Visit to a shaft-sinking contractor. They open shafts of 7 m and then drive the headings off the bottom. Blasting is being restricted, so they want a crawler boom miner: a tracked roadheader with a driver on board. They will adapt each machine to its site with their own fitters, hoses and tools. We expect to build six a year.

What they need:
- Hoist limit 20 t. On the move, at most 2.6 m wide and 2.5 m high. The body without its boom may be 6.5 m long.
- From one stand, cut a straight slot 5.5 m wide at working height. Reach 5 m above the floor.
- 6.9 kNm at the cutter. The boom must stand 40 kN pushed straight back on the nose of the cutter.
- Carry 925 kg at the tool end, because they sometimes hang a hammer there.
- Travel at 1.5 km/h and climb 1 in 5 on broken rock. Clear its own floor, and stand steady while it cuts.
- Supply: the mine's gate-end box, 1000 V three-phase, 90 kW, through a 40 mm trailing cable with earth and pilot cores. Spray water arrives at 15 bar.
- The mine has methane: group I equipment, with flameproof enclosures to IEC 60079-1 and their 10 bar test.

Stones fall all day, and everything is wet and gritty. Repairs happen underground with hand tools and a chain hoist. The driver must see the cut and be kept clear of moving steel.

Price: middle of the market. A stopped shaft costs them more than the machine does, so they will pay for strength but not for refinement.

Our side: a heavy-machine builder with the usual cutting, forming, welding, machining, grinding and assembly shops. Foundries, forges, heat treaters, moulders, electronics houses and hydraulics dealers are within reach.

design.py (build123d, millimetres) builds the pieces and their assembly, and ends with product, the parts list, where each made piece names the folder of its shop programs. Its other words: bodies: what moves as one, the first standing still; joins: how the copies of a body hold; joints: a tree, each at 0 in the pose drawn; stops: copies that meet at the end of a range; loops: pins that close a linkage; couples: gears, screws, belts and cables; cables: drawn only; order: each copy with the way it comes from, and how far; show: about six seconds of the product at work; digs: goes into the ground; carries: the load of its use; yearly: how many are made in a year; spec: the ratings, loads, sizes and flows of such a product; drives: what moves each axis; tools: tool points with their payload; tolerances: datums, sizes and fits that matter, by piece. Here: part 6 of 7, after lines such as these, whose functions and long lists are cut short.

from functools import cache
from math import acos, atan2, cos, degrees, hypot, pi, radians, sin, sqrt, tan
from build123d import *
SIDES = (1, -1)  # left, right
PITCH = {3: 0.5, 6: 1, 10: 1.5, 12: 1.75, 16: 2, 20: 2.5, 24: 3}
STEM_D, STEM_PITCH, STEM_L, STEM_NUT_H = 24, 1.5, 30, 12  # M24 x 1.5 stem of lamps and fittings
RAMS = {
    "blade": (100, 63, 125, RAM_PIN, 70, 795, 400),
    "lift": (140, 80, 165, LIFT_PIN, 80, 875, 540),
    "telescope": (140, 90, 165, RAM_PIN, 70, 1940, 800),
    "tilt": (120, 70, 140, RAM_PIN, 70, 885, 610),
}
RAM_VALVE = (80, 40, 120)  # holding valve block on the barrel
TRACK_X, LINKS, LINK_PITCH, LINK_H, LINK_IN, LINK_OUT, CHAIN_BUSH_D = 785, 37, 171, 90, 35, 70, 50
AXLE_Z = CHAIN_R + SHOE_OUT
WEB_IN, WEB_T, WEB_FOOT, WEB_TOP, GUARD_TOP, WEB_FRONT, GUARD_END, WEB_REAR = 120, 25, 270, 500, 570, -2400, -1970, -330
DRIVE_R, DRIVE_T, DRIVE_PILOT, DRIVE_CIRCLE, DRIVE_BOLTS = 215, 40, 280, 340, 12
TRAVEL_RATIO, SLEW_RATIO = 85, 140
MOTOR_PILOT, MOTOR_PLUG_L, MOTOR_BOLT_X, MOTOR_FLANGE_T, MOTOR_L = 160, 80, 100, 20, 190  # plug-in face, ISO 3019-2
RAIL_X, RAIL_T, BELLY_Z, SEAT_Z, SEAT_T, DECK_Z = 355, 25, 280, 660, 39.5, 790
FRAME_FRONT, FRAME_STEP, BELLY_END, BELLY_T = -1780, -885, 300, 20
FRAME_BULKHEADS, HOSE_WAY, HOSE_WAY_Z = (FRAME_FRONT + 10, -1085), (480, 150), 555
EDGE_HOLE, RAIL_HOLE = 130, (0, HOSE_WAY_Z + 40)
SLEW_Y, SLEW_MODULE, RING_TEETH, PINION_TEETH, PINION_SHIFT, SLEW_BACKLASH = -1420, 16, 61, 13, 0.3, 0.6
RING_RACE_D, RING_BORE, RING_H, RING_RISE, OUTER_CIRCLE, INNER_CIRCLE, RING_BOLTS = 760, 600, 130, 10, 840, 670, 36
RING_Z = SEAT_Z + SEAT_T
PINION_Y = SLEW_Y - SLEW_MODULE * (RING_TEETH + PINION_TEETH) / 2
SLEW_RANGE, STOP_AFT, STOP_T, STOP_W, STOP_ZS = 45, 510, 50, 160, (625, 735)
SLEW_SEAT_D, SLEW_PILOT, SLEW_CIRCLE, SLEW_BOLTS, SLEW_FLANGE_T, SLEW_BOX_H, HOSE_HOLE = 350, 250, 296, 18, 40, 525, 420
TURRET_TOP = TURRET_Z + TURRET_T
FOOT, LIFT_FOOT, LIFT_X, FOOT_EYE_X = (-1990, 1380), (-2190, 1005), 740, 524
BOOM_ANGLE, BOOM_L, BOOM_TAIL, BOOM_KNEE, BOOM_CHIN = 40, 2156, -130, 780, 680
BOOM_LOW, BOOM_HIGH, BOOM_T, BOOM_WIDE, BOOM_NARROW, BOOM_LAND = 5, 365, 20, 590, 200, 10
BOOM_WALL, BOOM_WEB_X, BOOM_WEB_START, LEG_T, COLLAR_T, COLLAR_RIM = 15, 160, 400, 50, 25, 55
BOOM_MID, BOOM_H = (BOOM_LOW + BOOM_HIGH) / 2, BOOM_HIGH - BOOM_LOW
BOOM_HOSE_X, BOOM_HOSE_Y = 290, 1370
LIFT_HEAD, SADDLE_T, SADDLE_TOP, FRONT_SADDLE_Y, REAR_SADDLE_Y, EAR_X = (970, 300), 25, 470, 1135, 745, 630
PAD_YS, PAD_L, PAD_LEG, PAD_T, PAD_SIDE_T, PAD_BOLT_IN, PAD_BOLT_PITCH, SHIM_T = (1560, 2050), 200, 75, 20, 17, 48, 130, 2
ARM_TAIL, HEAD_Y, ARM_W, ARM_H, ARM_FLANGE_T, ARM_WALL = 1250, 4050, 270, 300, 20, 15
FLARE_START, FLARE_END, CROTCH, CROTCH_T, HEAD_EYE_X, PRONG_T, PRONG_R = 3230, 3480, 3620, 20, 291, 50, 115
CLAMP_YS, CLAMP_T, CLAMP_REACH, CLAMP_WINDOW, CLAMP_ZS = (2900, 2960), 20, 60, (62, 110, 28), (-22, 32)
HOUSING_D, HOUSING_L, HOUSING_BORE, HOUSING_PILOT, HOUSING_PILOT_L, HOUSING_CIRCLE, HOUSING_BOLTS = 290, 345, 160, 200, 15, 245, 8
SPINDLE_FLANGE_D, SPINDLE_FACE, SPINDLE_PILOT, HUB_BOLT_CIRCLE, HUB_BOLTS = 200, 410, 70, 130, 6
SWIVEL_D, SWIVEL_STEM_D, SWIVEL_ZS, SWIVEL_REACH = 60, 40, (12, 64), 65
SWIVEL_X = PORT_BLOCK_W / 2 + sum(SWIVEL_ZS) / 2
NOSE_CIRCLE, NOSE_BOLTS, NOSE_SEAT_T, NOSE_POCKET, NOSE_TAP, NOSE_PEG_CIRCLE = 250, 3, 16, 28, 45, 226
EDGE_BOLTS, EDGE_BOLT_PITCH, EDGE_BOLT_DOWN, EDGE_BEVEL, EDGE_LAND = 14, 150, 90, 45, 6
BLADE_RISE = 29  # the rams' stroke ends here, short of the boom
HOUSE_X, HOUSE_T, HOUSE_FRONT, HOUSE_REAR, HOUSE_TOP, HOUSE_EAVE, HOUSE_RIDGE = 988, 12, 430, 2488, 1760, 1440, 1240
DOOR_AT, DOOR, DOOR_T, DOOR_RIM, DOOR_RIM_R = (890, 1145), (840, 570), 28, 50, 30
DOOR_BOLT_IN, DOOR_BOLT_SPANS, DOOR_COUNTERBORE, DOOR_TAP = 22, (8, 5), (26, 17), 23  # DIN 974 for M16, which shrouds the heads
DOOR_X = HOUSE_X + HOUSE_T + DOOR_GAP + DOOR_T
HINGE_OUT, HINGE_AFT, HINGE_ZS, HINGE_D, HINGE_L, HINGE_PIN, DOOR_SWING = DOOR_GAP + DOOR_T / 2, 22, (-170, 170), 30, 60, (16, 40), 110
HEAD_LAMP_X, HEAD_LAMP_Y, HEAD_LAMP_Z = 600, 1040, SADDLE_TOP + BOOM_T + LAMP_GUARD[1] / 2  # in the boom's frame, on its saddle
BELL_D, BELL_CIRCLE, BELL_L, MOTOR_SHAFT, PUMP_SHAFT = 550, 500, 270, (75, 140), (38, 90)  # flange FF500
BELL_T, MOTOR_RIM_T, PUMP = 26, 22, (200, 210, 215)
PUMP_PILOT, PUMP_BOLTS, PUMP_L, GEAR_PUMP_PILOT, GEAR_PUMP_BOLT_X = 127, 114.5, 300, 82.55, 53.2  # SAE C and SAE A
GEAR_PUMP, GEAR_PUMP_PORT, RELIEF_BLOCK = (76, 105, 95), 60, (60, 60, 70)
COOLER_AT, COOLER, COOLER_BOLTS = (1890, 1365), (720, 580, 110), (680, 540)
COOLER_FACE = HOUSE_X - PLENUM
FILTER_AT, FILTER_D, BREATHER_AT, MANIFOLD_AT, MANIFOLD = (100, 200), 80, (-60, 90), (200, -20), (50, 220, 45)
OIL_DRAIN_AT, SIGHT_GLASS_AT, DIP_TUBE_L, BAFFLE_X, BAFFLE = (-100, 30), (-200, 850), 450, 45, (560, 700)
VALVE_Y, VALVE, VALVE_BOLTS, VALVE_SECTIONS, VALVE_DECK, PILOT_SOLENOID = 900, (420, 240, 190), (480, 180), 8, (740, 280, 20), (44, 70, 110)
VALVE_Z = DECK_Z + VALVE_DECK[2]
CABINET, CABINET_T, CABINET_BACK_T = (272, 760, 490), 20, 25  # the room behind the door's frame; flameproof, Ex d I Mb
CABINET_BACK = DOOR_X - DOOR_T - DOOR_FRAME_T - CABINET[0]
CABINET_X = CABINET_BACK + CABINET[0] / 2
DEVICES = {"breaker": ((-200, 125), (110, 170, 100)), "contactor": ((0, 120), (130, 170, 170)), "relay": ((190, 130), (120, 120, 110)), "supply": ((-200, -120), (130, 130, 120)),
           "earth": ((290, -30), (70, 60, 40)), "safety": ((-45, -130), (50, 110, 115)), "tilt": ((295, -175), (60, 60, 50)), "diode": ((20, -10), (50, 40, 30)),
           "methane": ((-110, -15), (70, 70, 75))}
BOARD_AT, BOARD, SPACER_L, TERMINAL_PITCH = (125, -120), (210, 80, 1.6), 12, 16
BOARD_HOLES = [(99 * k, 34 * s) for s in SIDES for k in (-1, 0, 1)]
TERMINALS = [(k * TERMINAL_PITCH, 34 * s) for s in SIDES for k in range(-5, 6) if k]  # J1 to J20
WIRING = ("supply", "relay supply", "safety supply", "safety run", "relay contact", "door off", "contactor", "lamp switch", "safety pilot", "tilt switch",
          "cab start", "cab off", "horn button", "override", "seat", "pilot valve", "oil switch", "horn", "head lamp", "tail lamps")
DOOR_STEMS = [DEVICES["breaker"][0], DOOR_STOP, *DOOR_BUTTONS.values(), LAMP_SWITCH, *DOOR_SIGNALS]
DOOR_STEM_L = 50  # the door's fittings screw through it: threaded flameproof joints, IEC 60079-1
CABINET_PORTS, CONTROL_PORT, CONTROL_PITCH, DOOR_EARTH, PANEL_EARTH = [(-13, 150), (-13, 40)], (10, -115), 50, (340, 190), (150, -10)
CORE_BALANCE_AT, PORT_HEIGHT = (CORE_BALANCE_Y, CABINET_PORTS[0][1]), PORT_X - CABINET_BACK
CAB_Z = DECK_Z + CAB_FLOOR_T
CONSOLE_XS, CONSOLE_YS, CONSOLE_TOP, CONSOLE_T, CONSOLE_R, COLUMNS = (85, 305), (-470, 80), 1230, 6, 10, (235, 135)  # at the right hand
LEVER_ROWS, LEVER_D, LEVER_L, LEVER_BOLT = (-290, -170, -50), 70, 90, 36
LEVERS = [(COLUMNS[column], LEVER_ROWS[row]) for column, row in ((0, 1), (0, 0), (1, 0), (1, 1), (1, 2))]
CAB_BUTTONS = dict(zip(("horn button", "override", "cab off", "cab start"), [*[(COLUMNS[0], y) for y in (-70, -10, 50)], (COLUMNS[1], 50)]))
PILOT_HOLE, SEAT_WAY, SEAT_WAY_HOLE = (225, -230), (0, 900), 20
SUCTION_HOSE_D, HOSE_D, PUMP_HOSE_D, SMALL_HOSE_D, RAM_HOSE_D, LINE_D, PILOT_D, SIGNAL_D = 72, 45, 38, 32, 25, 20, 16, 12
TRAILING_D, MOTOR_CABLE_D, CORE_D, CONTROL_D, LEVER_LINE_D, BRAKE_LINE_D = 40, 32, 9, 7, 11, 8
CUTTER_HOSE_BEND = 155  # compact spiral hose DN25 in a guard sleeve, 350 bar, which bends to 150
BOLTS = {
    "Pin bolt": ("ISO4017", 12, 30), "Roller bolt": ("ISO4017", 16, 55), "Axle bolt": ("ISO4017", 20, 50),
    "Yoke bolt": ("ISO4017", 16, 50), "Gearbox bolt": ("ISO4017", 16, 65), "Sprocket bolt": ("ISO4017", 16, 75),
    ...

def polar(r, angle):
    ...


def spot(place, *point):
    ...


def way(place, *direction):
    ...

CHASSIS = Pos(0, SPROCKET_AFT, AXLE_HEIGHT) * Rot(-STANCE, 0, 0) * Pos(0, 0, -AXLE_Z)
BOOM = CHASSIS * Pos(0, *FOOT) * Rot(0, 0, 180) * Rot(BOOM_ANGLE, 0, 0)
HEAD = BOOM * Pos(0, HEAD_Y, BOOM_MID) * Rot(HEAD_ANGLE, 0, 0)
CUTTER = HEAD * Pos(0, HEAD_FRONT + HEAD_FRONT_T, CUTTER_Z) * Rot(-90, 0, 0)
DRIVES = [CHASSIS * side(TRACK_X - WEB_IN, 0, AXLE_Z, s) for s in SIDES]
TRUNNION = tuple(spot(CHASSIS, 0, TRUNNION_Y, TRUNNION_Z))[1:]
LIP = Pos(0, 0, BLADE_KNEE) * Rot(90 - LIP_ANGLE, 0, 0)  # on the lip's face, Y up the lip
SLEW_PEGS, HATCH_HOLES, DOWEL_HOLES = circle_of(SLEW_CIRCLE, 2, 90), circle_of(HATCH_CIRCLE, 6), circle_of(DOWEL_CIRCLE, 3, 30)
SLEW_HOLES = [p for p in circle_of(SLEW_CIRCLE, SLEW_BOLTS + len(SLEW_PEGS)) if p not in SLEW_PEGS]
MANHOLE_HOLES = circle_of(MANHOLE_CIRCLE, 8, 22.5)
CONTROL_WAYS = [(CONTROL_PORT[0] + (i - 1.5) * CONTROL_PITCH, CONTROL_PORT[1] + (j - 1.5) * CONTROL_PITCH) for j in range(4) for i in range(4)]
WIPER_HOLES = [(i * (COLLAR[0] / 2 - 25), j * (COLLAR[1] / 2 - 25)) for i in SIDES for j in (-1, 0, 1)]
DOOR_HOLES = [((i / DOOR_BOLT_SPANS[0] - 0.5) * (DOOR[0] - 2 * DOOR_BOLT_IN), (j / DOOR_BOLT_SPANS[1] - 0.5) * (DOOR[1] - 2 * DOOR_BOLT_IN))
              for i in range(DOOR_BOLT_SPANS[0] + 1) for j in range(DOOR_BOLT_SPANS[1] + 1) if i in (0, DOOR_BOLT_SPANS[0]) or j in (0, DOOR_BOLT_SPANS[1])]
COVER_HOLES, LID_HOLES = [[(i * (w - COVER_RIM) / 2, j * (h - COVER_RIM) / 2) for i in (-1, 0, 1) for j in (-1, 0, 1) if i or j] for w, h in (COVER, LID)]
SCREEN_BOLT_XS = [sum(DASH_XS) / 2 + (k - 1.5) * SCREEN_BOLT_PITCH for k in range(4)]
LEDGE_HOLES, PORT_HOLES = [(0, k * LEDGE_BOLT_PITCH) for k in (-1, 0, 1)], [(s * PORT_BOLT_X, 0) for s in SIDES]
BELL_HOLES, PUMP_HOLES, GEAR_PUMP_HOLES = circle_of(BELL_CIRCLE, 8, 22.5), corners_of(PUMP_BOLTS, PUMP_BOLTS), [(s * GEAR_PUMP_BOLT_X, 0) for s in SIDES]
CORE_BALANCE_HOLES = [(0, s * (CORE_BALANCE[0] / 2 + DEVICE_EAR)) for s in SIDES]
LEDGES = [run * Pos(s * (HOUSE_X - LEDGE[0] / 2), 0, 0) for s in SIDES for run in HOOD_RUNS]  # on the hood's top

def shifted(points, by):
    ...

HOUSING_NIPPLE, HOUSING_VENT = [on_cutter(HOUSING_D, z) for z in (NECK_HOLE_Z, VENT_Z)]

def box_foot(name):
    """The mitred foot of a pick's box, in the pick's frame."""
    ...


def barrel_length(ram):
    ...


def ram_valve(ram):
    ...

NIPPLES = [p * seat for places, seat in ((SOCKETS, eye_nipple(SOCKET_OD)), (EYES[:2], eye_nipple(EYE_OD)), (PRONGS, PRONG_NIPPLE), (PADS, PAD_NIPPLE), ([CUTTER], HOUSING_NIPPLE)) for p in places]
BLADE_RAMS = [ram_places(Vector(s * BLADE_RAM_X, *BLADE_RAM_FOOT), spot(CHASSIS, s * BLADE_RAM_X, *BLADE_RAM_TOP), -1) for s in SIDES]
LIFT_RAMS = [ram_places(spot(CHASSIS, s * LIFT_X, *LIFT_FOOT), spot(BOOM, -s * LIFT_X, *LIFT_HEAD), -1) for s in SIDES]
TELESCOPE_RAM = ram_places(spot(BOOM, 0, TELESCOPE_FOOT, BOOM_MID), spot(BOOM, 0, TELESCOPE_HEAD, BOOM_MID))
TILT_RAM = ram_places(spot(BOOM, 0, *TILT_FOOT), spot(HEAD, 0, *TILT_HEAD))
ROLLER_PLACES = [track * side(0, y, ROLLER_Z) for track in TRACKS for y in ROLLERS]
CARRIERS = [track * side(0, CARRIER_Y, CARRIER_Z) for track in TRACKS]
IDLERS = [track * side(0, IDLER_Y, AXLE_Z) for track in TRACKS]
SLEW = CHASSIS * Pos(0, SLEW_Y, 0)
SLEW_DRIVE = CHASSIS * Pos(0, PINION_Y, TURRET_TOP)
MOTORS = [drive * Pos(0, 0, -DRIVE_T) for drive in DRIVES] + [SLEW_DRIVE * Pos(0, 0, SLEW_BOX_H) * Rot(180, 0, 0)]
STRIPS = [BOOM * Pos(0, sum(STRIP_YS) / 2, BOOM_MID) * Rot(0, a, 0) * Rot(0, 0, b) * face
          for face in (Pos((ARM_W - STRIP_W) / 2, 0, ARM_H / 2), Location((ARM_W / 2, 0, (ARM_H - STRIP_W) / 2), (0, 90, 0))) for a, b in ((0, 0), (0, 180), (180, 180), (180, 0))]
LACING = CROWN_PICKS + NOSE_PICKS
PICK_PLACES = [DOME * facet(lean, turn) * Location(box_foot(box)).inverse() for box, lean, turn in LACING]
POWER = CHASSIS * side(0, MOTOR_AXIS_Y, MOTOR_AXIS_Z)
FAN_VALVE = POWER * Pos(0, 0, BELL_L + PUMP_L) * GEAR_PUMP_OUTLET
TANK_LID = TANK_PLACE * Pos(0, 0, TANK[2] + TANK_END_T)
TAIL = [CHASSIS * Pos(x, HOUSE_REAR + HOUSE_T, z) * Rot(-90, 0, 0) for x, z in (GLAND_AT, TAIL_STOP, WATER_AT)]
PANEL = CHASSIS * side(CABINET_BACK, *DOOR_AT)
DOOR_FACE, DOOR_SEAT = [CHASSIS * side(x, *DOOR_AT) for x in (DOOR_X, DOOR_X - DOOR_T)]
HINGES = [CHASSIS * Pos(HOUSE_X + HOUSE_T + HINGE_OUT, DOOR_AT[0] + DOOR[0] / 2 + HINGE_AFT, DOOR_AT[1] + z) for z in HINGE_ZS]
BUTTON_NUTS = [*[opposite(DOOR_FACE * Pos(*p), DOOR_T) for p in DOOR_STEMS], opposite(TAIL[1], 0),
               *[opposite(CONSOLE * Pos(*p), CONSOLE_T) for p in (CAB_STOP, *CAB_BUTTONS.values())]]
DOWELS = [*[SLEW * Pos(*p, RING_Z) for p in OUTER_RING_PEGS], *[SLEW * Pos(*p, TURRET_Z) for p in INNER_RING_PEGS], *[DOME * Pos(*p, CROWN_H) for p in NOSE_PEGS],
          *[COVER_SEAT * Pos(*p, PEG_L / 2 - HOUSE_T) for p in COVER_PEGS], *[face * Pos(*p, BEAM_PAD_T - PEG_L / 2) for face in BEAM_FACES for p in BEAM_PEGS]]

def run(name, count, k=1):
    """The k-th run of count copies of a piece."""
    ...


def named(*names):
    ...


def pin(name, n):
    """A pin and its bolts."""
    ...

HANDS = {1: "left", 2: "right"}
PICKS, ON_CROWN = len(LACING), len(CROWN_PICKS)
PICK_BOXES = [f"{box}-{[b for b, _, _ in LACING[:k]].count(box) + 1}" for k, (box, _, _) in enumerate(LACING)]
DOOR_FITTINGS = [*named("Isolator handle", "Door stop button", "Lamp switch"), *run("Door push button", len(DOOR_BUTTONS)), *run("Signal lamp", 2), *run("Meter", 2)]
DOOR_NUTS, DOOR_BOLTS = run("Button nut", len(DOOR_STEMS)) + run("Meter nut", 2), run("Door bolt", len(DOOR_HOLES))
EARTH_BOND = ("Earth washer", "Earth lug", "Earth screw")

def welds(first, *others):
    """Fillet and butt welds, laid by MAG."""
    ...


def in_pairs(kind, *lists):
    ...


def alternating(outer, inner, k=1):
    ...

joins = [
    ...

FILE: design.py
    *[w for end in named("Cabinet end", "Cabinet front") for w in welds(end, *named("Cabinet back", "Door frame"))],
    *[w for name in ("Dash", "Console") for top in named(name, "Cab floor") for w in welds(top, *run(f"{name} end", 2))],
    *welds("Cab floor-1", *named("Dash", "Console")),
    *welds("Tank shell-1", *named("Tank side", "Tank front", "Tank rear", "Tank lid", "Tank baffle", "Manhole ring"), *run("Tank foot", 2)),
    *welds("Tank side-1", *named("Tank front", "Tank rear", "Tank lid")),
    *welds("Tank lid-1", *named("Tank front", "Tank rear")),
    *welds("Tank rear-1", "Suction pad-1", "Tank baffle-1"),
    *[w for i in HANDS for w in welds(f"Canopy hoop-{i}", f"Canopy post-{i}", f"Post foot-{i}", *named("Canopy roof", "Canopy tube", "Front tube")) + welds(f"Canopy post-{i}", f"Post foot-{i + 2}", "Canopy tube-2")],
    *welds("Grab post-1", *run("Canopy tube", 2)),
    *welds("Blade face-1", "Blade back-1", *run("Blade lug", 4), *run("Push arm side", 4)),
    *welds("Blade back-1", *run("Blade lug", 4), *run("Push arm side", 2)),
    *[w for i in HANDS for n in (i, i + 2) for w in welds(f"Push arm side-{n}", f"Push arm top-{i}", f"Push arm bottom-{i}", f"Long boss-{i}")],
    *in_pairs("weld", (run("Blade lug", 4), run("Ram boss", 4, 2))),
    *[w for i in HANDS for w in welds(f"Inner cheek-{i}", "Turret deck-1", "Front bar-1", "Turret bulkhead-1", f"Turret knee-{i}", f"Foot boss-{i}", f"Outrigger-{i}")
      + welds(f"Outer cheek-{i}", "Turret deck-1", f"Outrigger-{i}", f"Short boss-{i}") + welds(f"Turret wing-{i}", f"Outrigger-{i}", "Tie tube-1")],
    *in_pairs("weld", (run("Lift boss", 4), alternating("Turret wing", "Outer cheek")), (run("Lift boss", 4, 2), alternating("Outer ear", "Inner ear"))),
    *welds("Tie tube-1", *run("Sling eye", 2)),
    *welds("Boom bottom-1", *named("Boom collar", "Chin boss", "Chin lug"), *run("Boom web", 2), *run("Boom side", 2), *run("Boom leg", 2), *run("Boom bulkhead", 2)),

    *welds("Boom top-1", *named("Boom collar", "Front saddle", "Rear saddle", "Anchor plate"), *run("Inner ear", 2), *run("Pad rib", 2), *run("Boom web", 2), *run("Boom side", 2), *run("Boom leg", 2)),
    *welds("Anchor plate-1", *run("Boom web", 2), *run("Boom lug", 2)),
    *[w for saddle_name in named("Front saddle", "Rear saddle") for w in welds(saddle_name, "Saddle cap-1", *run("Outer ear", 2), *run("Inner ear", 2))],
    *welds("Saddle cap-1", *run("Lamp plate", 3), *run("Lamp guard", 5)[2:]),
    *in_pairs("weld", (run("Lamp plate", 3), run("Lamp guard", 5)[2:])),
    *welds("Rock shield-1", *run("Shield rib", 2)),
    *in_pairs("weld", (run("Boom leg", 2) + run("Arm prong", 2), run("Eye boss", 4)), (run("Boom web", 2) + run("Head side", 2), run("Web boss", 4)),
              (run("Boom lug", 2) + run("Head lug", 2), run("Web boss", 4)), (run("Arm lug", 2), run("Arm boss", 2))),
    *[w for flange in named("Arm bottom", "Arm top") for w in welds(flange, "Arm bulkhead-1", *run("Arm side", 2), *run("Arm flare", 2), *run("Arm prong", 2), *run("Arm lug", 2))],
    *welds("Arm bottom-1", *run("Tilt lug", 2)),
    *in_pairs("weld", (run("Arm side", 2), run("Arm boss", 2)), (run("Arm side", 2) * 2, run("Hose clamp", 4)), (run("Tilt lug", 2), run("Ram boss", 2, 5)),
              (named("Arm top", "Arm top", "Arm bottom", "Arm bottom") + run("Arm side", 2) * 2, run("Wear strip", 8))),
    *[w for i, cheek in enumerate(named("Short cheek", "Long cheek"), 1) for w in welds(f"Head side-{i}", "Head front-1", "Head chin-1", "Head top-1", f"Head shoulder-{i}", f"Short boss-{i + 2}") + welds(cheek, f"Head shoulder-{i}", f"Long boss-{i + 2}")],
    *welds("Head front-1", "Head neck-1", "Head chin-1"),
    *welds("Head chin-1", *run("Head lug", 2)),
    *welds("Cutter hub-1", "Cutter barrel-1", "Crown-1"),
    *welds("Crown-1", *PICK_BOXES[:ON_CROWN]),
    *welds("Nose cap-1", *PICK_BOXES[ON_CROWN:]),
    *in_pairs("press", (run("Pivot bush", 12), [eye for eye in run("Trunnion socket", 2) + run("Eye boss", 4) for _ in SIDES]),
              (run("Bearing cup", 2), named("Spindle housing") * 2), (["Bearing cone-2", *run("Hub dowel", 3)], named("Spindle") * 4), (run("Slew dowel", 2), named("Gearbox seat") * 2),
              (run("Dowel", len(DOWELS)), [seat for seat in named("Ring seat", "Inner ring", "Crown", "Right wall") + run("Beam pad", 4) for _ in SIDES])),
    *in_pairs("press", (run("Pick", PICKS), PICK_BOXES)),  # only the spring sleeve grips, and the pick turns in it
    *in_pairs("press", (named("Seal seat", "Seal ring"), named("Spindle housing", "Spindle"))),  # each half is wedged by its rubber ring
    *in_pairs("snap", (run("Edge grommet", 3), run("Frame rail", 2) + named("Cab floor")),
              (named("Seat grommet"), named("Console")), (run("Clamp insert", 4), run("Hose clamp", 4))),
    ["Door gasket-1", "Cabinet door-1", "glue"],  # nitrile contact adhesive, on the groove's floor only
]

X, UP, AFT = Vector(1, 0, 0), way(CHASSIS, 0, 0, 1), way(CHASSIS, 0, 1, 0)
ALONG, OVER, AHEAD, ABOVE = way(BOOM, 0, 1, 0), way(BOOM, 0, 0, 1), way(HEAD, 0, 1, 0), way(HEAD, 0, 0, 1)


def hinge(name, on, moves, at, axis=-X, **more):
    return {"name": name, "type": "hinge", "on": on, "moves": moves, "at": list(at), "axis": list(axis), **more}


def travel_of(ram, places):
    """How far a ram's rod can go in and out from where it stands."""
    inward = RAMS[ram][5] - (places[1].position - places[0].position).length
    return [inward, inward + RAMS[ram][6]]


DOOR_BOLT_OUT = 360 * (BOLTS["Door bolt"][2] - DOOR_T + DOOR_COUNTERBORE[1]) / PITCH[16]
RAM_LOOPS = [(f"{hand} {ram}", ram, i, base, end, rams[i - 1]) for ram, base, end, rams in (("blade", "blade", "chassis", BLADE_RAMS), ("lift", "turret", "boom", LIFT_RAMS)) for i, hand in HANDS.items()]
RAM_LOOPS += [("telescope", "telescope", 1, "boom", "arm", TELESCOPE_RAM), ("tilt", "tilt", 1, "arm", "head", TILT_RAM)]
joints = [
    *[hinge(f"{hand} track", "chassis", f"{hand} sprocket", DRIVES[i - 1].position, X) for i, hand in HANDS.items()],
    *[hinge(f"{hand} travel rotor", "chassis", f"{hand} travel rotor", DRIVES[i - 1].position, X) for i, hand in HANDS.items()],
    *[hinge(f"{hand} idler", "chassis", f"{hand} idler", IDLERS[i - 1].position, X) for i, hand in HANDS.items()],
    *[hinge(f"{hand} carrier", "chassis", f"{hand} carrier", CARRIERS[i - 1].position, X) for i, hand in HANDS.items()],
    *[hinge(f"roller {n}", "chassis", f"roller {n}", p.position, X) for n, p in enumerate(ROLLER_PLACES, 1)],
    hinge("pump shaft", "chassis", "pump shaft", POWER.position, X),
    *[{"name": bolt.lower(), "type": "screw", "on": "chassis", "moves": bolt.lower(), "at": list(spot(DOOR_SEAT, *p, -DOOR_TAP / 2)), "axis": list(X), "pitch": PITCH[16], "range": [0, DOOR_BOLT_OUT], "comes_out": True}
      for bolt, p in zip(DOOR_BOLTS, DOOR_HOLES)],
    hinge("door", "chassis", "door", HINGES[0].position, UP, range=[0, DOOR_SWING], after={bolt.lower(): DOOR_BOLT_OUT for bolt in DOOR_BOLTS}, holds_by="hand"),
    hinge("blade", "chassis", "blade", (0, *TRUNNION), range=[0, BLADE_RISE]),
    hinge("slew", "chassis", "turret", spot(SLEW, 0, 0, RING_Z + RING_H / 2), UP, range=[-SLEW_RANGE, SLEW_RANGE]),
    hinge("pinion", "turret", "pinion", SLEW_DRIVE.position, UP),
    hinge("slew rotor", "turret", "slew rotor", MOTORS[2].position, UP),
    hinge("lift", "turret", "boom", BOOM.position, range=[-20 - BOOM_ANGLE, 75 - BOOM_ANGLE]),
    {"name": "telescope", "type": "slide", "on": "boom", "moves": "arm", "at": list(spot(BOOM, 0, PAD_YS[1], BOOM_MID)), "axis": list(ALONG), "range": travel_of("telescope", TELESCOPE_RAM)},
    hinge("tilt", "arm", "head", HEAD.position, range=[-5, 115], holds_by=named("Tilt ram rod", "Tilt ram barrel")),
    hinge("cutter", "head", "cutter", spot(CUTTER, 0, 0, HOUSING_L / 2), AHEAD),
    *[j for name, ram, _, base, _, (foot, head) in RAM_LOOPS for j in (
        hinge(f"{name} barrel", base, f"{name} barrel", foot.position),
        {"name": f"{name} rod", "type": "slide", "on": f"{name} barrel", "moves": f"{name} rod", "at": list(spot(foot, 0, 0, barrel_length(ram))), "axis": list(way(foot, 0, 0, 1)), "range": travel_of(ram, (foot, head))})],
]
loops = [{"between": [f"{name} rod", end], "at": list(head.position), "axis": list(X)} for name, _, _, _, end, (_, head) in RAM_LOOPS]
stops = [{"joint": "telescope", "at": end, "between": named("Telescope ram rod", "Telescope ram barrel")} for end in travel_of("telescope", TELESCOPE_RAM)]
stops += [{"joint": "slew", "at": s * SLEW_RANGE, "between": named("Turret deck", "Slew stop")} for s in SIDES]
stops += [{"joint": "door", "at": DOOR_SWING, "between": named("Hinge leaf", "Side wall")}]
couples = [
    *[{"follows": f"{hand} travel rotor", "drive": f"{hand} track", "ratio": -TRAVEL_RATIO, "between": [f"Travel gearbox sun-{i}", f"Travel gearbox hub-{i}"], "unit": True} for i, hand in HANDS.items()],
    *[{"follows": f"{hand} idler", "drive": f"{hand} track", "between": [f"Idler wheel-{i}", f"Sprocket-{i}"], "belt": f"Track-{i}"} for i, hand in HANDS.items()],
    {"follows": "pinion", "drive": "slew", "ratio": RING_TEETH / PINION_TEETH, "between": named("Slew gearbox output", "Outer ring")},
    {"follows": "slew rotor", "drive": "pinion", "ratio": SLEW_RATIO, "between": named("Slew gearbox sun", "Slew gearbox output"), "unit": True},
]

# Lift and tilt rams are rated at 230 bar and peak at the 280 bar of their reliefs, on their levers as drawn; the lift's lever is 1.4 times that with the boom level, and 0.45 at the top.
# Blade and telescope rams are rated at 200 bar and peak at 250; drawing in gives 0.6 of a push, and the telescope is rated so.
# Motors are rated at 280 bar and peak at 350 bar, less their losses. A ram's brake is its counterbalance valve.
# Blade and lift have two rams each, side by side on one valve section; the left one is named for both
drives = [
    *[{"joint": f"{hand} track", "by": [f"Piston motor-{i}", f"Piston motor shaft-{i}"], "rated": 14500, "peak": 18000, "speed": 110, "brake": True} for i, hand in HANDS.items()],
    {"joint": "blade", "by": named("Blade ram barrel", "Blade ram rod"), "rated": 300000, "peak": 380000, "speed": 5, "brake": True},
    {"joint": "slew", "by": ["Piston motor-3", "Piston motor shaft-3"], "rated": 105000, "peak": 130000, "speed": 10, "brake": True},
    {"joint": "lift", "by": named("Lift ram barrel", "Lift ram rod"), "rated": 200000, "peak": 250000, "speed": 8, "brake": True},
    {"joint": "telescope", "by": named("Telescope ram barrel", "Telescope ram rod"), "rated": 180000, "peak": 380000, "speed": 100, "brake": True},
    {"joint": "tilt", "by": named("Tilt ram barrel", "Tilt ram rod"), "rated": 55000, "peak": 80000, "speed": 15, "brake": True},
    {"joint": "cutter", "by": named("Cutter motor", "Cutter motor rotor"), "rated": 6700, "peak": 8400, "speed": 456, "brake": False},
]


def put(copies, origin=None, travel=0):
    """One step: the copies come in from that way."""
    step = {"put": [copies] if isinstance(copies, str) else copies}
    return {**step, "from": list(origin), "travel": travel} if origin else step


def fed(copies, *moves):
    """One step by several straight moves, given from the copies' place outward."""
    return {"put": copies, "path": [list(move) for move in moves]}


def group(name, *steps):
    return {"group": name, "steps": list(steps)}


def sideways(name, travel, k=1, hand=X):
    """A left and a right copy, each from its own side."""
    return [put(copy, hand * s, travel) for copy, s in zip(run(name, 2, k), SIDES)]


def pinned(name, n, origin, travel):
    return [put(pin(name, n)[0], origin, travel), put(pin(name, n)[1:], origin, 50)]


def nipple(n):
    return put(f"Grease nipple-{n}", way(NIPPLES[n - 1], 0, 0, 1), 20)


def track_unit(i):
    out, hand, inner, outer = X * SIDES[i - 1], HANDS[i], (2, 3)[i - 1], (1, 4)[i - 1]
    axle_bolts, shims = run("Axle bolt", 4, i), run("Axle shim", 4, i)
    return [
        group(f"{hand} idler", put([f"Idler yoke-{i}", f"Idler wheel-{i}"]), put(f"Recoil unit-{i}", AFT, 100), put(run("Yoke bolt", 2, i), AFT, 60)),
        group(f"{hand} track unit", put(f"Inner web-{i}"), put(run("Beam pad", 2, i), -out, 50), put(f"Drive plate-{i}", AFT, 50), put(f"Idler guide-{inner}", out, 100),
              put(run("Track bulkhead", 2, i), out, 100), put(f"Track frame floor-{i}", out, 100), put(f"Trunnion socket-{i}", out, 100),
              put(f"Outer web-{i}", out, 300), put(f"Idler guide-{outer}", UP, 200), put(f"Track frame top-{i}", UP, 200), put(run("Roller rail", 2, i), -UP, 100),
              put(run("Drive flange", 2, i), out, 450), put(run("Dowel", 4, i + 2), -out, 50),
              put(f"Pivot bush-{2 * i - 1}", out, 100), put(f"Pivot bush-{2 * i}", -out, 100), nipple(i), put(f"@{hand} idler", -AFT, 1600),
              put([f"Carrier axle-{i}", f"Carrier shell-{i}"], UP, 200), put(shims[:2], UP, 100), *[fed([shim], AFT * -90, X * -25 * s, UP * -250) for shim, s in zip(shims[2:], SIDES)],
              put(axle_bolts[:2], X, 70), put(axle_bolts[2:], -X, 70),
              *[put([axle, shell], -UP, 150) for axle, shell in zip(run("Roller axle", 6, i), run("Roller shell", 6, i))], put(run("Roller bolt", 24, i), -UP, 70),
              put([f"Travel gearbox {part}-{i}" for part in ("spindle", "hub", "sun")], out, 350), put(run("Gearbox bolt", DRIVE_BOLTS, i), -out, 80),
              put([f"Piston motor-{i}", f"Piston motor shaft-{i}"], -out, 200), put(run("Motor bolt", 2, i), -out, 60),
              put(f"Sprocket-{i}", out, 250), put(run("Sprocket bolt", DRIVE_BOLTS, i), out, 100)),
    ]


def picks(which):
    """The boxes of a slice of the lacing, each square on its flat, and then their picks."""
    return [*[put(name, way(p * Location(box_foot(box)), 0, 0, 1), 70) for name, p, (box, _, _) in zip(PICK_BOXES[which], PICK_PLACES[which], LACING[which])],
            *[put(name, way(p, 0, 0, 1), 55) for name, p in zip(run("Pick", PICKS)[which], PICK_PLACES[which])]]


def slew_bolt(name, x, y):
    """Down beside the gearbox's belly, and in under it."""
    return fed([name], UP * 100, X * (sqrt(215 ** 2 - y ** 2) / abs(x) - 1) * x, UP * 1000)


HOOD_WAYS = [way(CHASSIS * p, 0, 0, 1) for p in LEDGES]
order = [
    group("cabinet", put("Cabinet back-1"), put(run("Cabinet shell", 2), X, 50), put("Cabinet end-1", AFT, 50), put("Cabinet front-1", -AFT, 50), put("Door frame-1", X, 50)),
    group("dash", put("Dash-1"), *sideways("Dash end", 50)),
    group("console", put("Console-1"), put("Console end-1", AFT, 50), put("Console end-2", -AFT, 50)),
    group("frame", put("Belly plate-1"), put(run("Frame rail", 2), UP, 100), put(run("Frame bulkhead", 2), UP, 600), put(run("Cross beam", 2), X, 1100),
          put(run("Beam flange", 2), X, 50), put(run("Beam flange", 2, 2), -X, 50), put(run("Frame lug", 2), -AFT, 300),
          put(["Ram boss-1", "Ram boss-4"], X, 100), put(["Ram boss-2", "Ram boss-3"], -X, 100), put("Ring seat-1", UP, 200), put("Slew stop-1", UP, 200), put("House floor-1", -UP, 600),
          put(named("Motor deck", "Valve deck"), UP, 50), put("Front wall-1", UP, 500), put("Cab floor-1", UP, 700), put("@dash", UP, 700), put("@console", UP, 700),
          put("Side wall-1", X, 50), put("Right wall-1", -X, 50), put("Rear wall-1", AFT, 50), put("Stop plate-1", AFT, 50),
          put("@cabinet", X, 400), put(run("Ledge", 4), UP, 500), *sideways("Lamp guard", 50), put(run("Hinge knuckle", 2), X, 50),
          put(run("Plenum bar", 2), -X, 100), put(run("Plenum side", 2), -X, 100)),
    put("@frame"), *sideways("Edge grommet", 50), fed(["Edge grommet-3"], UP * 40, X * -300, UP * 600), put("Seat grommet-1", X, 30), fed([*named("Feed gland", "Motor gland"), *run("Control gland", len(CONTROL_WAYS))], AFT * 60, X * -100, UP * 900),
    *[step for i, hand in HANDS.items() for step in (*track_unit(i), put(f"@{hand} track unit", X * SIDES[i - 1], 800), fed(run("Beam bolt", 12, i), X * -85 * SIDES[i - 1], UP * -450),
                                                     {"put": [f"Track-{i}"], "in_place": "wound"})],

    put("Oil cooler-1", -X, 300), put(run("Cooler bolt", 4), X, 110), put("Valve bank-1", UP, 1200),
    group("tank", put("Tank shell-1"), put("Tank side-1", X, 50), put("Tank front-1", -AFT, 50), put("Tank rear-1", AFT, 50), put("Suction pad-1", AFT, 50), put(run("Tank foot", 2), -UP, 50),
          put("Tank baffle-1", UP, 1000), put("Tank lid-1", UP, 50), *[put(copy, -X, 50) for copy in named("Manhole ring", "Manhole gasket", "Manhole cover")], put(run("Manhole bolt", len(MANHOLE_HOLES)), -X, 40),
          put("Return filter-1", UP, 400), put(run("Port bolt", 2), UP, 40), put("Suction valve-1", AFT, 50), put(run("Port bolt", 2, 2), AFT, 40),
          put("Breather-1", UP, 50), put("Drain manifold-1", UP, DIP_TUBE_L + 20), put(named("Oil switch", "Drain valve", "Sight glass"), AFT, 150)),
    fed(["@tank"], UP * 500, X * 30, UP * 1100), put(run("Floor bolt", 8), UP, 50),
    group("pump", put(named("Piston pump", "Piston pump rotor")), put("Pump key-1", UP, 20)),
    group("pump set", put(named("Electric motor", "Electric motor rotor")), put("Motor key-1", UP, 20), put("Coupling-1", X, 150), put("Set screw-1", UP, 50), put("Bell housing-1", X, 300),
          *[fed([bolt], X * -50, way(POWER, x, -y, 0) / 2) for bolt, (x, y) in zip(run("Bell bolt", 8), BELL_HOLES)], put("@pump", X, 150),
          *[fed(run("Pump bolt", 4)[k::2], X * 45, UP * 250 * s) for k, s in enumerate(SIDES)], put("Set screw-2", UP, 200),
          put("Gear pump-1", X, 50), put(run("Port bolt", 2, 4), X, 40), put("Relief valve-1", UP, 50), put(["Motor gland-2", f"Control gland-{len(CONTROL_WAYS) + 1}"], -AFT, 200)),
    put(run("Motor packing", 4), UP, 1200), put("@pump set", UP, 1200), *[fed(run("Foot bolt", 4)[k::2], UP * 75, AFT * 120 * s, UP * 1200) for k, s in enumerate(SIDES)],
    put(named("Breaker", "Contactor", "Protection relay", "Control supply", "Earth block", "Safety relay", "Tilt switch", "Pilot diode", "Methane monitor", "Core balance"), X, 400),
    put(run("Device screw", 2 * len(DEVICES) + len(CORE_BALANCE_HOLES)), X, 30), put(run("Spacer", len(BOARD_HOLES)), X, 30), put("Interlock board-1", X, 400), put(run("Board screw", len(BOARD_HOLES)), X, 20),
    *[put(f"{name}-2", X, 20) for name in EARTH_BOND],
    put("Cable gland-1", AFT, 50), put(run("Port bolt", 2, 3), AFT, 40), put(["Stop button-1", "Water valve-1"], AFT, 50), fed([f"Button nut-{len(DOOR_STEMS) + 1}"], AFT * -80, UP * 600),
    put("Horn-1", -AFT, 50), *sideways("Lamp", 120), *[fed([f"Lamp nut-{i}"], X * -120 * s, UP * 400) for i, s in zip(HANDS, SIDES)],
    group("door", put("Cabinet door-1"), put("Handle-1", X, 50), put(run("Hinge leaf", 2), AFT, 50), put(DOOR_FITTINGS, X, 70), put(DOOR_NUTS, -X, 50), *[put(copy, -X, 20) for copy in named(*EARTH_BOND)],
          put("Door gasket-1", -X, 50)),
    {**fed(["@door"], UP * 45, X * 100), "turn": {"at": list(HINGES[0].position), "axis": list(UP), "angle": 90}}, put(DOOR_BOLTS, X, 40),
    group("cover", put("Service cover-1"), put(["Handle-2", "Handle-3"], -X, 50)),
    put(run("Dowel", 2, 4), -X, 50), put("@cover", -X, 50), put(run("Cover bolt", len(COVER_HOLES)), -X, 40),
    group("hood", put("Hood-1"), put(run("Hood eye", 4), UP, 50)),
    put("@hood", UP, 500), *[put(run("Hood bolt", len(LEDGE_HOLES), k), origin, 40) for k, origin in enumerate(HOOD_WAYS, 1)],
    put("Hatch-1", HOOD_WAYS[0], 50), put(run("Hatch screw", len(HATCH_HOLES)), HOOD_WAYS[0], 20),
    *[step for i, origin in enumerate(HOOD_WAYS[:2], 1) for step in (group(f"lid {i}", put(f"Hood lid-{i}"), put(f"Handle-{i + 3}", origin, 50)), put(f"@lid {i}", origin, 50),
                                                                     put(run("Hatch screw", len(HATCH_HOLES) + i * len(LID_HOLES))[-len(LID_HOLES):], origin, 20))],

    group("blade", put("Blade face-1"), put("Blade back-1", (0, 1, 0), 100), put(run("Push arm side", 2), (0, 1, 0), 300), put(run("Blade lug", 4), (0, 1, 0), 200),
          put(["Ram boss-5", "Ram boss-8"], X, 100), put(["Ram boss-6", "Ram boss-7"], -X, 100), *sideways("Push arm top", 100), *sideways("Push arm bottom", 100), *sideways("Push arm side", 100, 2),
          *sideways("Long boss", 150), put("Cutting edge-1", way(LIP, 0, 0, 1), 50), put(run("Plough bolt", EDGE_BOLTS), way(LIP, 0, 0, 1), 80), put(run("Plough nut", EDGE_BOLTS), way(LIP, 0, 0, -1), 30)),
    put("@blade", (0, -1, 0), 2400), put(run("Pivot shim", 2), -UP, 180),
    *[step for i, s in zip(HANDS, SIDES) for step in (*pinned("Trunnion pin", i, X * s, 550), put([f"Blade ram barrel-{i}", f"Blade ram rod-{i}"], (0, 0, 1), 1200),
                                                      *pinned("Ram pin", i, X * s, 160), *pinned("Ram pin", i + 2, X * s, 160))],

    put(run("Dowel", 2), UP, 50), put(named("Outer ring", "Inner ring"), UP, 300), put(run("Outer ring bolt", RING_BOLTS), UP, 150), put(run("Dowel", 2, 2), UP, 50),
    group("turret", put("Turret deck-1"), put("Gearbox seat-1", UP, 80), put(run("Inner cheek", 2), UP, 50), put("Front bar-1", -AFT, 100), put(["Turret bulkhead-1", *run("Turret knee", 2)], UP, 700),
          *sideways("Foot boss", 250), *sideways("Outrigger", 50), *sideways("Outer cheek", 250),
          *sideways("Short boss", 100), put("Lift boss-2", X, 150), put("Lift boss-4", -X, 150), put("Turret wing-1", X, 50), put("Tie tube-1", -X, 100), put(run("Sling eye", 2), -X, 1650), put("Turret wing-2", -X, 50),
          put("Lift boss-1", X, 150), put("Lift boss-3", -X, 150), put(run("Slew dowel", 2), UP, 50),
          put(named("Slew gearbox", "Slew gearbox output", "Slew gearbox sun"), UP, 1000), *[slew_bolt(name, *p) for name, p in zip(run("Slew bolt", SLEW_BOLTS), SLEW_HOLES)],
          put(["Piston motor-3", "Piston motor shaft-3"], UP, 200), put(run("Motor bolt", 2, 3), UP, 60)),
    put("@turret", UP, 400), put(run("Inner ring bolt", RING_BOLTS // 2, 2), UP, 1200), fed(run("Inner ring bolt", RING_BOLTS // 2), UP * 110, AFT * -230, UP * 1100),
    *[step for i, s in zip(HANDS, SIDES) for step in (put([f"Lift ram barrel-{i}", f"Lift ram rod-{i}"], (0, 0, 1), 700), *pinned("Lift pin", i, X * s, 260))],

    group("arm", put("Arm bottom-1"), put(run("Arm side", 2) + run("Arm lug", 2), OVER, 50), put("Arm bulkhead-1", ALONG, 50), put(run("Arm flare", 2), OVER, 320), put("Arm top-1", OVER, 50),
          *sideways("Arm prong", 50, hand=-X), *sideways("Eye boss", 200, 2, -X), *sideways("Arm boss", 150, hand=-X), *sideways("Hose clamp", 50, hand=-X), *sideways("Hose clamp", 50, 2, -X),
          *[put(name, way(p, 0, 0, 1), 20) for name, p in zip(run("Wear strip", 8), STRIPS)], put(run("Tilt lug", 2), -OVER, 50),
          *sideways("Ram boss", 100, 5, -X), put(["Pivot bush-9", "Pivot bush-12"], -X, 100), put(["Pivot bush-10", "Pivot bush-11"], X, 100),
          nipple(5), nipple(6), fed(run("Clamp insert", 2, 2), ALONG * -28, OVER * 300), put(run("Clamp insert", 2), -ALONG, 50), put(named("Telescope ram barrel", "Telescope ram rod"), -ALONG, 2000), *pinned("Arm pin", 1, -X, 320)),
    group("boom", put("Boom bottom-1"), put(named("Chin boss", "Chin lug"), -OVER, 50), put(run("Boom web", 2), OVER, 50), put("Anchor plate-1", -ALONG, 100), put(run("Boom lug", 2), OVER, 300),
          *sideways("Web boss", 200, hand=-X), put(run("Boom bulkhead", 2), OVER, 400), *sideways("Boom leg", 50, hand=-X),
          put("Boom top-1", OVER, 50), *[put(rib, OVER, 50) for rib in run("Pad rib", 2)], *sideways("Boom side", 150, hand=-X), put("Boom collar-1", ALONG, 50), *sideways("Eye boss", 200, hand=-X),
          put(named("Front saddle", "Rear saddle"), OVER, 400), put(run("Inner ear", 2), OVER, 400),
          put("Lift boss-6", -X, 300), put("Lift boss-8", X, 300), put("Saddle cap-1", OVER, 50), *sideways("Outer ear", 50, hand=-X), put("Lift boss-5", -X, 150), put("Lift boss-7", X, 150),
          put(run("Lamp plate", 3), OVER, 50), put(run("Lamp guard", 5)[2:], OVER, 200), put([*run("Lamp", 2, 2), "Methane head-1"], ALONG, 120), put(run("Lamp nut", 5)[2:], -ALONG, 50),
          put(["Pivot bush-5", "Pivot bush-8"], -X, 100), put(["Pivot bush-6", "Pivot bush-7"], X, 100), nipple(3), nipple(4),
          *[put(run(name, 4, k), ALONG, 750) for k in (1, 2) for name in ("Pad shim", "Corner shim", "Slide pad")],
          put(run("Pad washer", 8), -OVER, 50), put(run("Long pad screw", 8), -OVER, 80), put(run("Pad washer", 8, 2), OVER, 120), put(run("Pad screw", 8), OVER, 150),
          *[put(run("Grease nipple", 2, k) + run("Grease nipple", 2, k + 2), OVER * s, 140) for k, s in ((4, -1), (5, 1))],
          put("Wiper-1", ALONG, 50), put("Wiper frame-1", ALONG, 50), put(run("Wiper bolt", len(WIPER_HOLES)), ALONG, 40),
          put("@arm", ALONG, 1800), *pinned("Web pin", 1, -X, 800)),
    put("@boom", (0, 0, 1), 1500), put(run("Pivot shim", 6)[2:], -AFT, 300),
    *[step for i, s in zip(HANDS, SIDES) for step in (*pinned("Main pin", i, X * s, 600), *pinned("Lift pin", 5 - i, X * s, 260))],
    group("shield", put("Rock shield-1"), *sideways("Shield rib", 50)),
    put("@shield", OVER, 400), *[fed(run("Shield bolt", 2, i), X * -70 * s, AFT * 900) for i, s in zip(HANDS, SIDES)],
    put(named("Tilt ram barrel", "Tilt ram rod"), -OVER, 300), *pinned("Ram pin", 5, -X, 170),

    group("spindle housing", put("Spindle housing-1"), put("Bearing cup-1", -AHEAD, 100), put("Bearing cup-2", AHEAD, 100), put("Seal seat-1", AHEAD, 50),
          nipple(len(NIPPLES)), put("Grease relief-1", way(CUTTER * HOUSING_VENT, 0, 0, 1), 20)),
    group("spindle", put("Spindle-1"), put("Seal ring-1", -AHEAD, 520), put("Bearing cone-2", -AHEAD, 470), put("@spindle housing", -AHEAD, 500),  # the front cone goes on hot
          put("Bearing cone-1", -AHEAD, 230), put("Lock nut-1", -AHEAD, 200), put(run("Hub dowel", len(DOWEL_HOLES)), AHEAD, 50)),
    group("head", put("Head front-1"), put("Head chin-1", -ABOVE, 50), put(run("Head side", 2) + run("Head lug", 2), -AHEAD, 50), put("Head top-1", ABOVE, 50), put("Head neck-1", AHEAD, 50),
          *sideways("Short boss", 100, 2, -X), *sideways("Web boss", 200, 2, -X),
          *sideways("Head shoulder", 100, hand=-X), put("Short cheek-1", -X, 50), put("Long cheek-1", X, 50), *sideways("Long boss", 150, 2, -X),
          put("Spray bar-1", -AHEAD, 400), put(run("Spray shim", 2), -ABOVE, 240), put(run("Spray bolt", 2), -X, 60), put(run("Spray bolt", 2, 2), X, 60),
          put("@spindle", AHEAD, 400), put(run("Housing screw", HOUSING_BOLTS), -AHEAD, 70),
          put(named("Cutter motor", "Cutter motor rotor"), -AHEAD, 500), put(run("Cutter motor screw", 4), -AHEAD, 80),
          *[fed([f"Swivel stem-{i}", f"Swivel elbow-{i}"], X * -25 * s, AHEAD * -400) for i, s in zip(HANDS, SIDES)]),
    put("@head", AHEAD, 600), put(run("Pivot shim", 10)[6:], ABOVE, 400), *pinned("Main pin", 3, -X, 380), *pinned("Main pin", 4, X, 380), *pinned("Web pin", 2, -X, 500),
    group("crown", put("Crown-1"), put("Cutter hub-1", -AHEAD, 50), put("Cutter barrel-1", -AHEAD, 50), *picks(slice(ON_CROWN)), put(run("Dowel", 2, 3), AHEAD, 50)),
    put("@crown", AHEAD, 300), put(run("Hub bolt", HUB_BOLTS), AHEAD, 320),
    group("nose", put("Nose cap-1"), *picks(slice(ON_CROWN, None))),
    put("@nose", AHEAD, 150), put(run("Nose screw", NOSE_BOLTS), AHEAD, 200),

    put(["Pressure gauge-1", "Stop button-2", *run("Push button", len(CAB_BUTTONS))], UP, 150), fed(["Meter nut-3", *run("Button nut", len(BUTTON_NUTS))[-len(CAB_BUTTONS) - 1:]], UP * -40, X * -300),
    put([*run("Pilot lever", 3), *named("Cutter lever", "Blade lever")], UP, 150), put(run("Lever screw", 2 * len(LEVERS)), UP, 40), put("Seat-1", UP, 900),
    *[fed(run("Seat bolt", 4)[k::2], UP * 40, AFT * 90 * s, UP * 1100) for k, s in enumerate(SIDES)],
    group("canopy", put("Canopy hoop-1"), put("Canopy post-1", -UP, 50), put([*run("Canopy tube", 2), "Front tube-1"], -X, 50), put("Grab post-1", AFT, 100), put("Canopy hoop-2", -X, 50), put("Canopy post-2", -X, 100),
          put(run("Post foot", 4), -UP, 50), put("Canopy roof-1", UP, 50)),
    put("@canopy", UP, 1600), *[fed(run("Canopy bolt", 4, i) + run("Canopy bolt", 4, i + 2), UP * 55, X * 1200 * s) for i, s in zip(HANDS, SIDES)],
    put("Screen-1", -AFT, 50), put(run("Screen strip", 2), -AFT, 50), put(run("Screen bolt", 2 * len(SCREEN_BOLT_XS)), -AFT, 40),
]


# ---------------------------------------------------------------- Hoses and cables

def leg(body, frame, radius, *corners):
    """A stretch that goes with one body: straight runs between corners, bent at one radius."""
    points = [spot(frame, *c) for c in corners]
    ways = [(b - a).normalized() for a, b in zip(points, points[1:])]
    marks = [(points[0], ways[0])]
    for corner, before, after in zip(points[1:], ways, ways[1:]):
        half = radians(before.get_angle(after) / 2)
        apex = [(corner + (after - before).normalized() * radius * (1 / cos(half) - 1), (before + after).normalized())] if half > pi / 5 else []
        marks += [(corner - before * radius * tan(half), before), *apex, (corner + after * radius * tan(half), after)]
    return [[body, list(p), list(w)] for p, w in [*marks, (points[-1], ways[-1])]]


def line(d, *legs, bend=0, finish="black rubber"):
    """Legs as (body, frame, corners)."""
    return {"d": d, "finish": finish, "through": [mark for body, frame, *corners in legs for mark in leg(body, frame, bend or 3.2 * d, *corners)]}


def fixed(d, *corners, **more):
    return line(d, ("chassis", CHASSIS, *corners), **more)


def inside(frame, *point):
    """A point of another frame, in the chassis' coordinates."""
    return tuple(spot(CHASSIS.inverse() * frame, *point))


VALVE_TOP, SECTION_PITCH = VALVE_Z + VALVE[2], VALVE[0] / VALVE_SECTIONS - 4
SECTIONS = {name: (3.5 - k) * SECTION_PITCH for k, name in enumerate(("left track", "blade", "lift", "cutter", "slew", "telescope", "tilt", "right track"))}


def from_valve(section, row):
    """In an arch out of a section's port, and down between the frame's rails; row, from -1 to 1, keeps the lines of a section apart."""
    x, port, drop, top = SECTIONS[section], VALVE_Y + 65 * row, 520 - 45 * row, VALVE_TOP + 200 + 45 * row
    return [(x, port, VALVE_TOP), (x, port, top), (x, drop, top), (x, drop, HOSE_WAY_Z + 40 * row)]

def up_the_ring(section, row):
    """As far as the rear bulkhead; from there it rises through the ring in a free bow, which takes up the slew."""
    return "chassis", CHASSIS, *from_valve(section, row), (SECTIONS[section], FRAME_BULKHEADS[1], HOSE_WAY_Z + 40 * row)


def riser(x, row, top):
    return [(x, SLEW_Y + 65 * row, z) for z in (1000, top)]


def past_the_foot(start, row, x, up, *onward):
    """Up from the ring at start, and across the foot pins' axis at x of the boom, where the boom's swing hardly draws on it."""
    return [("turret", CHASSIS, *riser(start, row, 1200 + up), (-x, -1780, 1255 + up), (-x, -1900, 1325 + up)), ("boom", BOOM, (x, 90, up), (x, 200, 20 + up), *onward)]


def through_the_boom(x):
    """In by the bulkhead's window, out by the slot in the top plate."""
    z = BOOM_MID + 35
    return (x, BOOM_WEB_START + 30, z), (x, BOOM_HOSE_Y - 290, z), (x, BOOM_HOSE_Y + 200, z + 250)


def drain_port(k):
    """Port k of the manifold on the tank, and a point clear of it."""
    x, y, z = inside(TANK_LID, MANIFOLD_AT[0] + MANIFOLD[0] / 2, MANIFOLD_AT[1] + 36 * (k - 2.5), MANIFOLD[2] / 2)
    return [(x, y, z), (x + 105 + 22 * k, y, z)]


def from_drain(k):
    """Down ahead of the valve deck, and forward inside the frame's rail."""
    port, (x, y, z) = drain_port(k)
    return [port, (x, y, z), (x, 660, z), (x, 660, 740), (x, 300, 740)]


def drain_to_ring(k, x):
    return "chassis", CHASSIS, *from_drain(k), (x, -650, HOSE_WAY_Z), (x, FRAME_BULKHEADS[1], HOSE_WAY_Z)


def to_ram(body, places, ram, port, end=1):
    """Into the upper or lower end of a ram's holding valve."""
    _, y, z = ram_valve(ram)
    return body, places[0], (20 * port, y - 8, z + end * (RAM_VALVE[2] / 2 + 90)), (20 * port, y - 8, z + end * RAM_VALVE[2] / 2)


def terminal(name, pole, end):
    """A device's screw terminal on the panel; end 1 is its top row."""
    (y, z), (w, h, depth) = DEVICES[name]
    return y + pole * w / 3.5, z + end * 0.4 * h, 0.6 * depth + 6


def jumper(d, start, end, height, **more):
    """A wire in the cabinet that rises from one terminal and comes down on another."""
    return line(d, ("chassis", PANEL, start, (*start[:2], height), (*end[:2], height), end), **more)


def face_of(name, *offset):
    """A control terminal on a device's front."""
    (y, z), (_, _, depth) = DEVICES[name]
    return y + offset[0], z + offset[1], depth


def on_board(use, core=0):
    """The wire entry of one of the board's terminals, and a point clear of it."""
    y, z = shifted(TERMINALS, BOARD_AT)[WIRING.index(use)]
    out = 1 if z > BOARD_AT[1] else -1
    return [(y, z + out * reach, SPACER_L + BOARD[2] + 5) for reach in (5, 35 + 8 * core)]


def board_wire(use, end, height):
    entry, clear = on_board(use)
    return line(CONTROL_D, ("chassis", PANEL, entry, clear, (*clear[:2], height), (*end[:2], height), end))


def door_wire(k, start, at):
    """It hangs in a bow beside the hinges, which takes up the door's swing."""
    y, height = 345 - 8 * (k % 4), 215 + 8 * (k // 4)
    near, far = [[(y - 70, 200 * s, h), (y, 200 * s, h), (y - 30, 140 * s, h)] for s, h in ((-1, height), (1, height + 30))]
    return line(CONTROL_D, ("chassis", PANEL, *start, (*start[-1][:2], height), *near), ("door", PANEL, *far[::-1], (*at, height + 30), (*at, DOOR_X - CABINET_BACK - DOOR_STEM_L)))


def out_of_cabinet(k, start):
    """From a terminal through the k-th control gland."""
    x, z = shifted(CONTROL_WAYS, (CABINET_X, DOOR_AT[1]))[k]
    height = x - CABINET_BACK if len(start) > 1 else 160
    return [*[inside(PANEL, *p) for p in (*start, (*start[-1][:2], height))], (x, 1220, z), (x, 1370 + CONTROL_D * k, z)]


CAB_WAYS = sorted([(16 * i + 8 * j, 14 * j) for i in range(-3, 4) for j in range(-3, 4) if abs(i + j) <= 3], key=lambda p: hypot(*p))


def into_cab(k, start):
    """Forward inside the frame from y = start, and up through the cab's floor, as the k-th line in its grommet."""
    (x, y), z = shifted(CAB_WAYS, PILOT_HOLE)[k], DECK_Z - 75 + CAB_WAYS[k][1]
    return [(x, start, z), (x, y, z), (x, y, CAB_Z + 85)]


def under_console(at, depth):
    return [(*at, CONSOLE_TOP - depth - 70), (*at, CONSOLE_TOP - depth)]


def cab_cable(k, start, *end):
    out = out_of_cabinet(k, start)
    onward = into_cab(19 + k, out[-1][1])
    return fixed(CONTROL_D, *out, (*onward[0][:2], 870), *onward, *end)


def cores(z, name, end, height, straight):
    """The cores of a cable that ends in the cabinet: one aside to the earth block, and three straight on and then to a device's terminals."""
    y, z, target = CABINET_ENTRY - DOOR_AT[0], z - DOOR_AT[1], terminal("earth", end, 1)
    yield line(CORE_D, ("chassis", PANEL, (y, z, PORT_HEIGHT - 12), (y - 30, z, PORT_HEIGHT - 12), *[(y - 30, z - 90, 80)] * (end > 0), (*target[:2], 80), target), finish=EARTH_CORE)
    for pole, finish in zip(POLES, PHASES):
        start, target, level = (y, z + 11 * pole, PORT_HEIGHT), terminal(name, pole, end), height + 12 * pole
        yield line(CORE_D, ("chassis", PANEL, start, (y - straight, *start[1:]), (y - straight - 35, target[1], level), (*target[:2], level), target), finish=finish)


def house_cable(k, start, x, z, *end):
    """Out of the cabinet, across to x and z, and on to a fitting in the rear housing."""
    out = out_of_cabinet(k, start)
    return fixed(CONTROL_D, *out, (CABINET_BACK, *out[-1][1:]), (x, out[-1][1], z), *end)


def to_head_lamp(s, behind):
    return [(s * HEAD_LAMP_X, HEAD_LAMP_Y - STEM_L - out, HEAD_LAMP_Z) for out in (behind, 0)]


def saddle_cable(k, start, s, aside):
    """With the hoses through the ring and the boom, and from the slot in its top back over the saddle: to the left lamp (s = -1) or the methane head (0)."""
    out, x, ring_x = out_of_cabinet(k, start), -BOOM_HOSE_X - 60 + aside, LAMP_CABLE_X - aside
    y = out[-1][1]
    return line(CONTROL_D, ("chassis", CHASSIS, *out, (ring_x, y, 870), (ring_x, y, 600 + 2 * aside), *[(ring_x, at, HOSE_WAY_Z + 2 * aside) for at in (300, FRAME_BULKHEADS[1])]),
                *past_the_foot(ring_x, aside / 30, -160 - 2 * aside, 45 + 2 * aside, *through_the_boom(x)[:2], (x, BOOM_HOSE_Y - 110, 300), *[(x, at - 110, ON_SADDLE + aside) for at in (BOOM_HOSE_Y, HEAD_LAMP_Y)], *to_head_lamp(s, 80)))


def lever_port(n, angle):
    """Under lever n: its control ports lie on the diagonals, feed and return in and out between them."""
    return shifted([polar(24, angle)], LEVERS[n])[0]


def pilot_line(k, section, end, port):
    """From a section's front (end = -1) or rear cap to its lever."""
    x, y, z = SECTIONS[section], VALVE_Y + end * (VALVE[1] / 2 + 30), VALVE_TOP - VALVE[2] / 2
    onward = into_cab(k, VALVE_Y if end > 0 else 620)
    down = [(x, y + 50, onward[0][2])] * (end > 0)
    return fixed(LEVER_LINE_D, (x, y, z), (x, y + 50 * end, z), *down, *onward, *under_console(port, LEVER_L))


def from_inlet(k, d, dy, dz, *end):
    """From the valve bank's inlet section to the console."""
    y, z, out = VALVE_Y + dy, VALVE_TOP - dz, VALVE[0] / 2 + 60 + 14 * (k - 16)
    return fixed(d, (VALVE[0] / 2, y, z), (out, y, z), (out, 710, z), *into_cab(k, 620), *end)


def lever_link(n, angle):
    """Passes the feed or the return on from one lever to the next."""
    return fixed(LEVER_LINE_D, *under_console(lever_port(n, angle + 90), LEVER_L)[::-1], *under_console(lever_port(n + 1, angle), LEVER_L))


def brake_hose(body, motor):
    """From the motor's shuttle valve to its gearbox's release port."""
    return line(BRAKE_LINE_D, (body, motor, (65, 60, 36 - MOTOR_L), (100, 60, 36 - MOTOR_L), (100, 60, 0)))


def travel_hose(i, port):
    section, x, z = f"{HANDS[i]} track", SIDES[i - 1] * TRAVEL_PORT_X, RAIL_HOLE[1]
    return fixed(LINE_D, *from_valve(section, port / 2), (SECTIONS[section], 25 * port, z), (x, 25 * port, z), (x, 25 * port, AXLE_Z + 80))


def travel_drain(i):
    start, x, z = from_drain(i + 1), SIDES[i - 1] * TRAVEL_PORT_X, RAIL_HOLE[1] + 35
    return fixed(PILOT_D, *start, (start[-1][0], 0, z), (x, 0, z), (x, 0, AXLE_Z + 80))


def blade_hose(i, port):
    row, x = (2 * SIDES[i - 1] + port) / 3, 165 * SIDES[i - 1] + 12 * port
    z = HOSE_WAY_Z + 40 * row
    return line(LINE_D, ("chassis", CHASSIS, *from_valve("blade", row), (SECTIONS["blade"], -1480, z), (x, -1700, z), (x, FRAME_FRONT - 80, z), (x, FRAME_FRONT - 130, z - 160)),
                to_ram(f"{HANDS[i]} blade barrel", BLADE_RAMS[i - 1], "blade", -port))


def lift_hose(i, port):
    """Over the back of the inner cheek in a bow, which takes up the ram's swing, and forward over the outrigger."""
    s = SIDES[i - 1]
    row, x, z = (2 * s + port) / 3, s * (LIFT_X + 25 * port), 1250
    return line(LINE_D, up_the_ring("lift", row), ("turret", CHASSIS, *riser(SECTIONS["lift"], row, z), (x, -1330 + 30 * port, z + 30), (x, -1850, z)),
                to_ram(f"{HANDS[i]} lift barrel", LIFT_RAMS[i - 1], "lift", -s * port, -1))


def to_slew_motor(start, row, x):
    z = TURRET_TOP + SLEW_BOX_H + MOTOR_L - 36
    return "turret", CHASSIS, *riser(start, row, 1200), (x, -1680, 1330), (x, -1790, z), (x, PINION_Y + 80, z)


def slew_hose(port):
    return line(SMALL_HOSE_D, up_the_ring("slew", port / 2), to_slew_motor(SECTIONS["slew"], port / 2, 30 * port))


def telescope_hose(port):
    return line(RAM_HOSE_D, up_the_ring("telescope", port / 2), *past_the_foot(SECTIONS["telescope"], port / 2, 15 * port - 175, 50, (20 * port, 390, 80), (20 * port, 800, 80)),
                to_ram("telescope barrel", TELESCOPE_RAM, "telescope", port, -1))


def tilt_hose(port, x, loop, run_in):
    """Its loop under the arm takes up the telescope's stroke."""
    return line(RAM_HOSE_D, up_the_ring("tilt", port / 2), *past_the_foot(SECTIONS["tilt"], port / 2, 172 - 15 * port, 0, *through_the_boom(x), (x, 2000, 420), *loop),
                ("tilt barrel", BOOM, *run_in), to_ram("tilt barrel", TILT_RAM, "tilt", -port, -1))


def along_the_arm(s, k, end=CROTCH + 10):
    """Through hole k of the clamp on the right (s = 1) or left, in by the flare's window and out by the bulkhead's; the thin hose lies over the thick one."""
    out, z, x, up = s * (ARM_W / 2 + CLAMP_REACH), BOOM_MID + CLAMP_ZS[k], s * (SWIVEL_X + 16 * k), BOOM_MID + 40 * k
    return "arm", BOOM, (out, CLAMP_YS[0] - 40, z), (out, 3300, z), (x, 3520 + 30 * k, up), (x, end, up)


def cutter_hose(s, up, loop):
    """Feed on the left, return on the right; the loop at the boom's mouth takes up the telescope's stroke. It ends straight, on its swivel."""
    return line(HOSE_D, up_the_ring("cutter", -0.6 * s), *past_the_foot(SECTIONS["cutter"], -0.6 * s, 205 * s, up, *through_the_boom(315 * s), *loop),
                along_the_arm(s, 0, HEAD_Y - SWIVEL_REACH), bend=CUTTER_HOSE_BEND)


POLES, PHASES, EARTH_CORE = (-1, 0, 1), ("brown plastic", "black plastic", "grey plastic"), "green plastic"
FEED_Z, MOTOR_FEED_Z = [DOOR_AT[1] + z for _, z in CABINET_PORTS]
CABINET_ENTRY, GLAND_MOUTH, STEM_X = DOOR_AT[0] + CABINET[1] / 2 - 15, spot(TAIL[0], 0, 0, 140), HOUSE_X + HOUSE_T - STEM_L
PUMP_X, GEAR_PUMP_X, COOLER_X, TRAVEL_PORT_X = BELL_L + PUMP_L - PUMP[2], BELL_L + PUMP_L + GEAR_PUMP_PORT, COOLER_FACE - COOLER[2], TRACK_X - WEB_IN - DRIVE_T - MOTOR_L + 36
WATER_X, SLEW_DRAIN_X, CUTTER_DRAIN_X, LAMP_CABLE_X, WRIST_X = -160, 155, 180, 196, 130
FAN_VALVE_TOP, ON_SADDLE = inside(FAN_VALVE, 0, 0, 12 + RELIEF_BLOCK[2])[2], SADDLE_TOP + BOOM_T + CONTROL_D
VALVE_PORT, COOLER_PORT_Y = (VALVE_Y + VALVE[1] / 2 - 30, VALVE_TOP - 40), 1585
RELAY_WAYS = [face_of("relay", y, z) for y in (45, 15, -15, -45) for z in (-24, -8, 8, 24)]
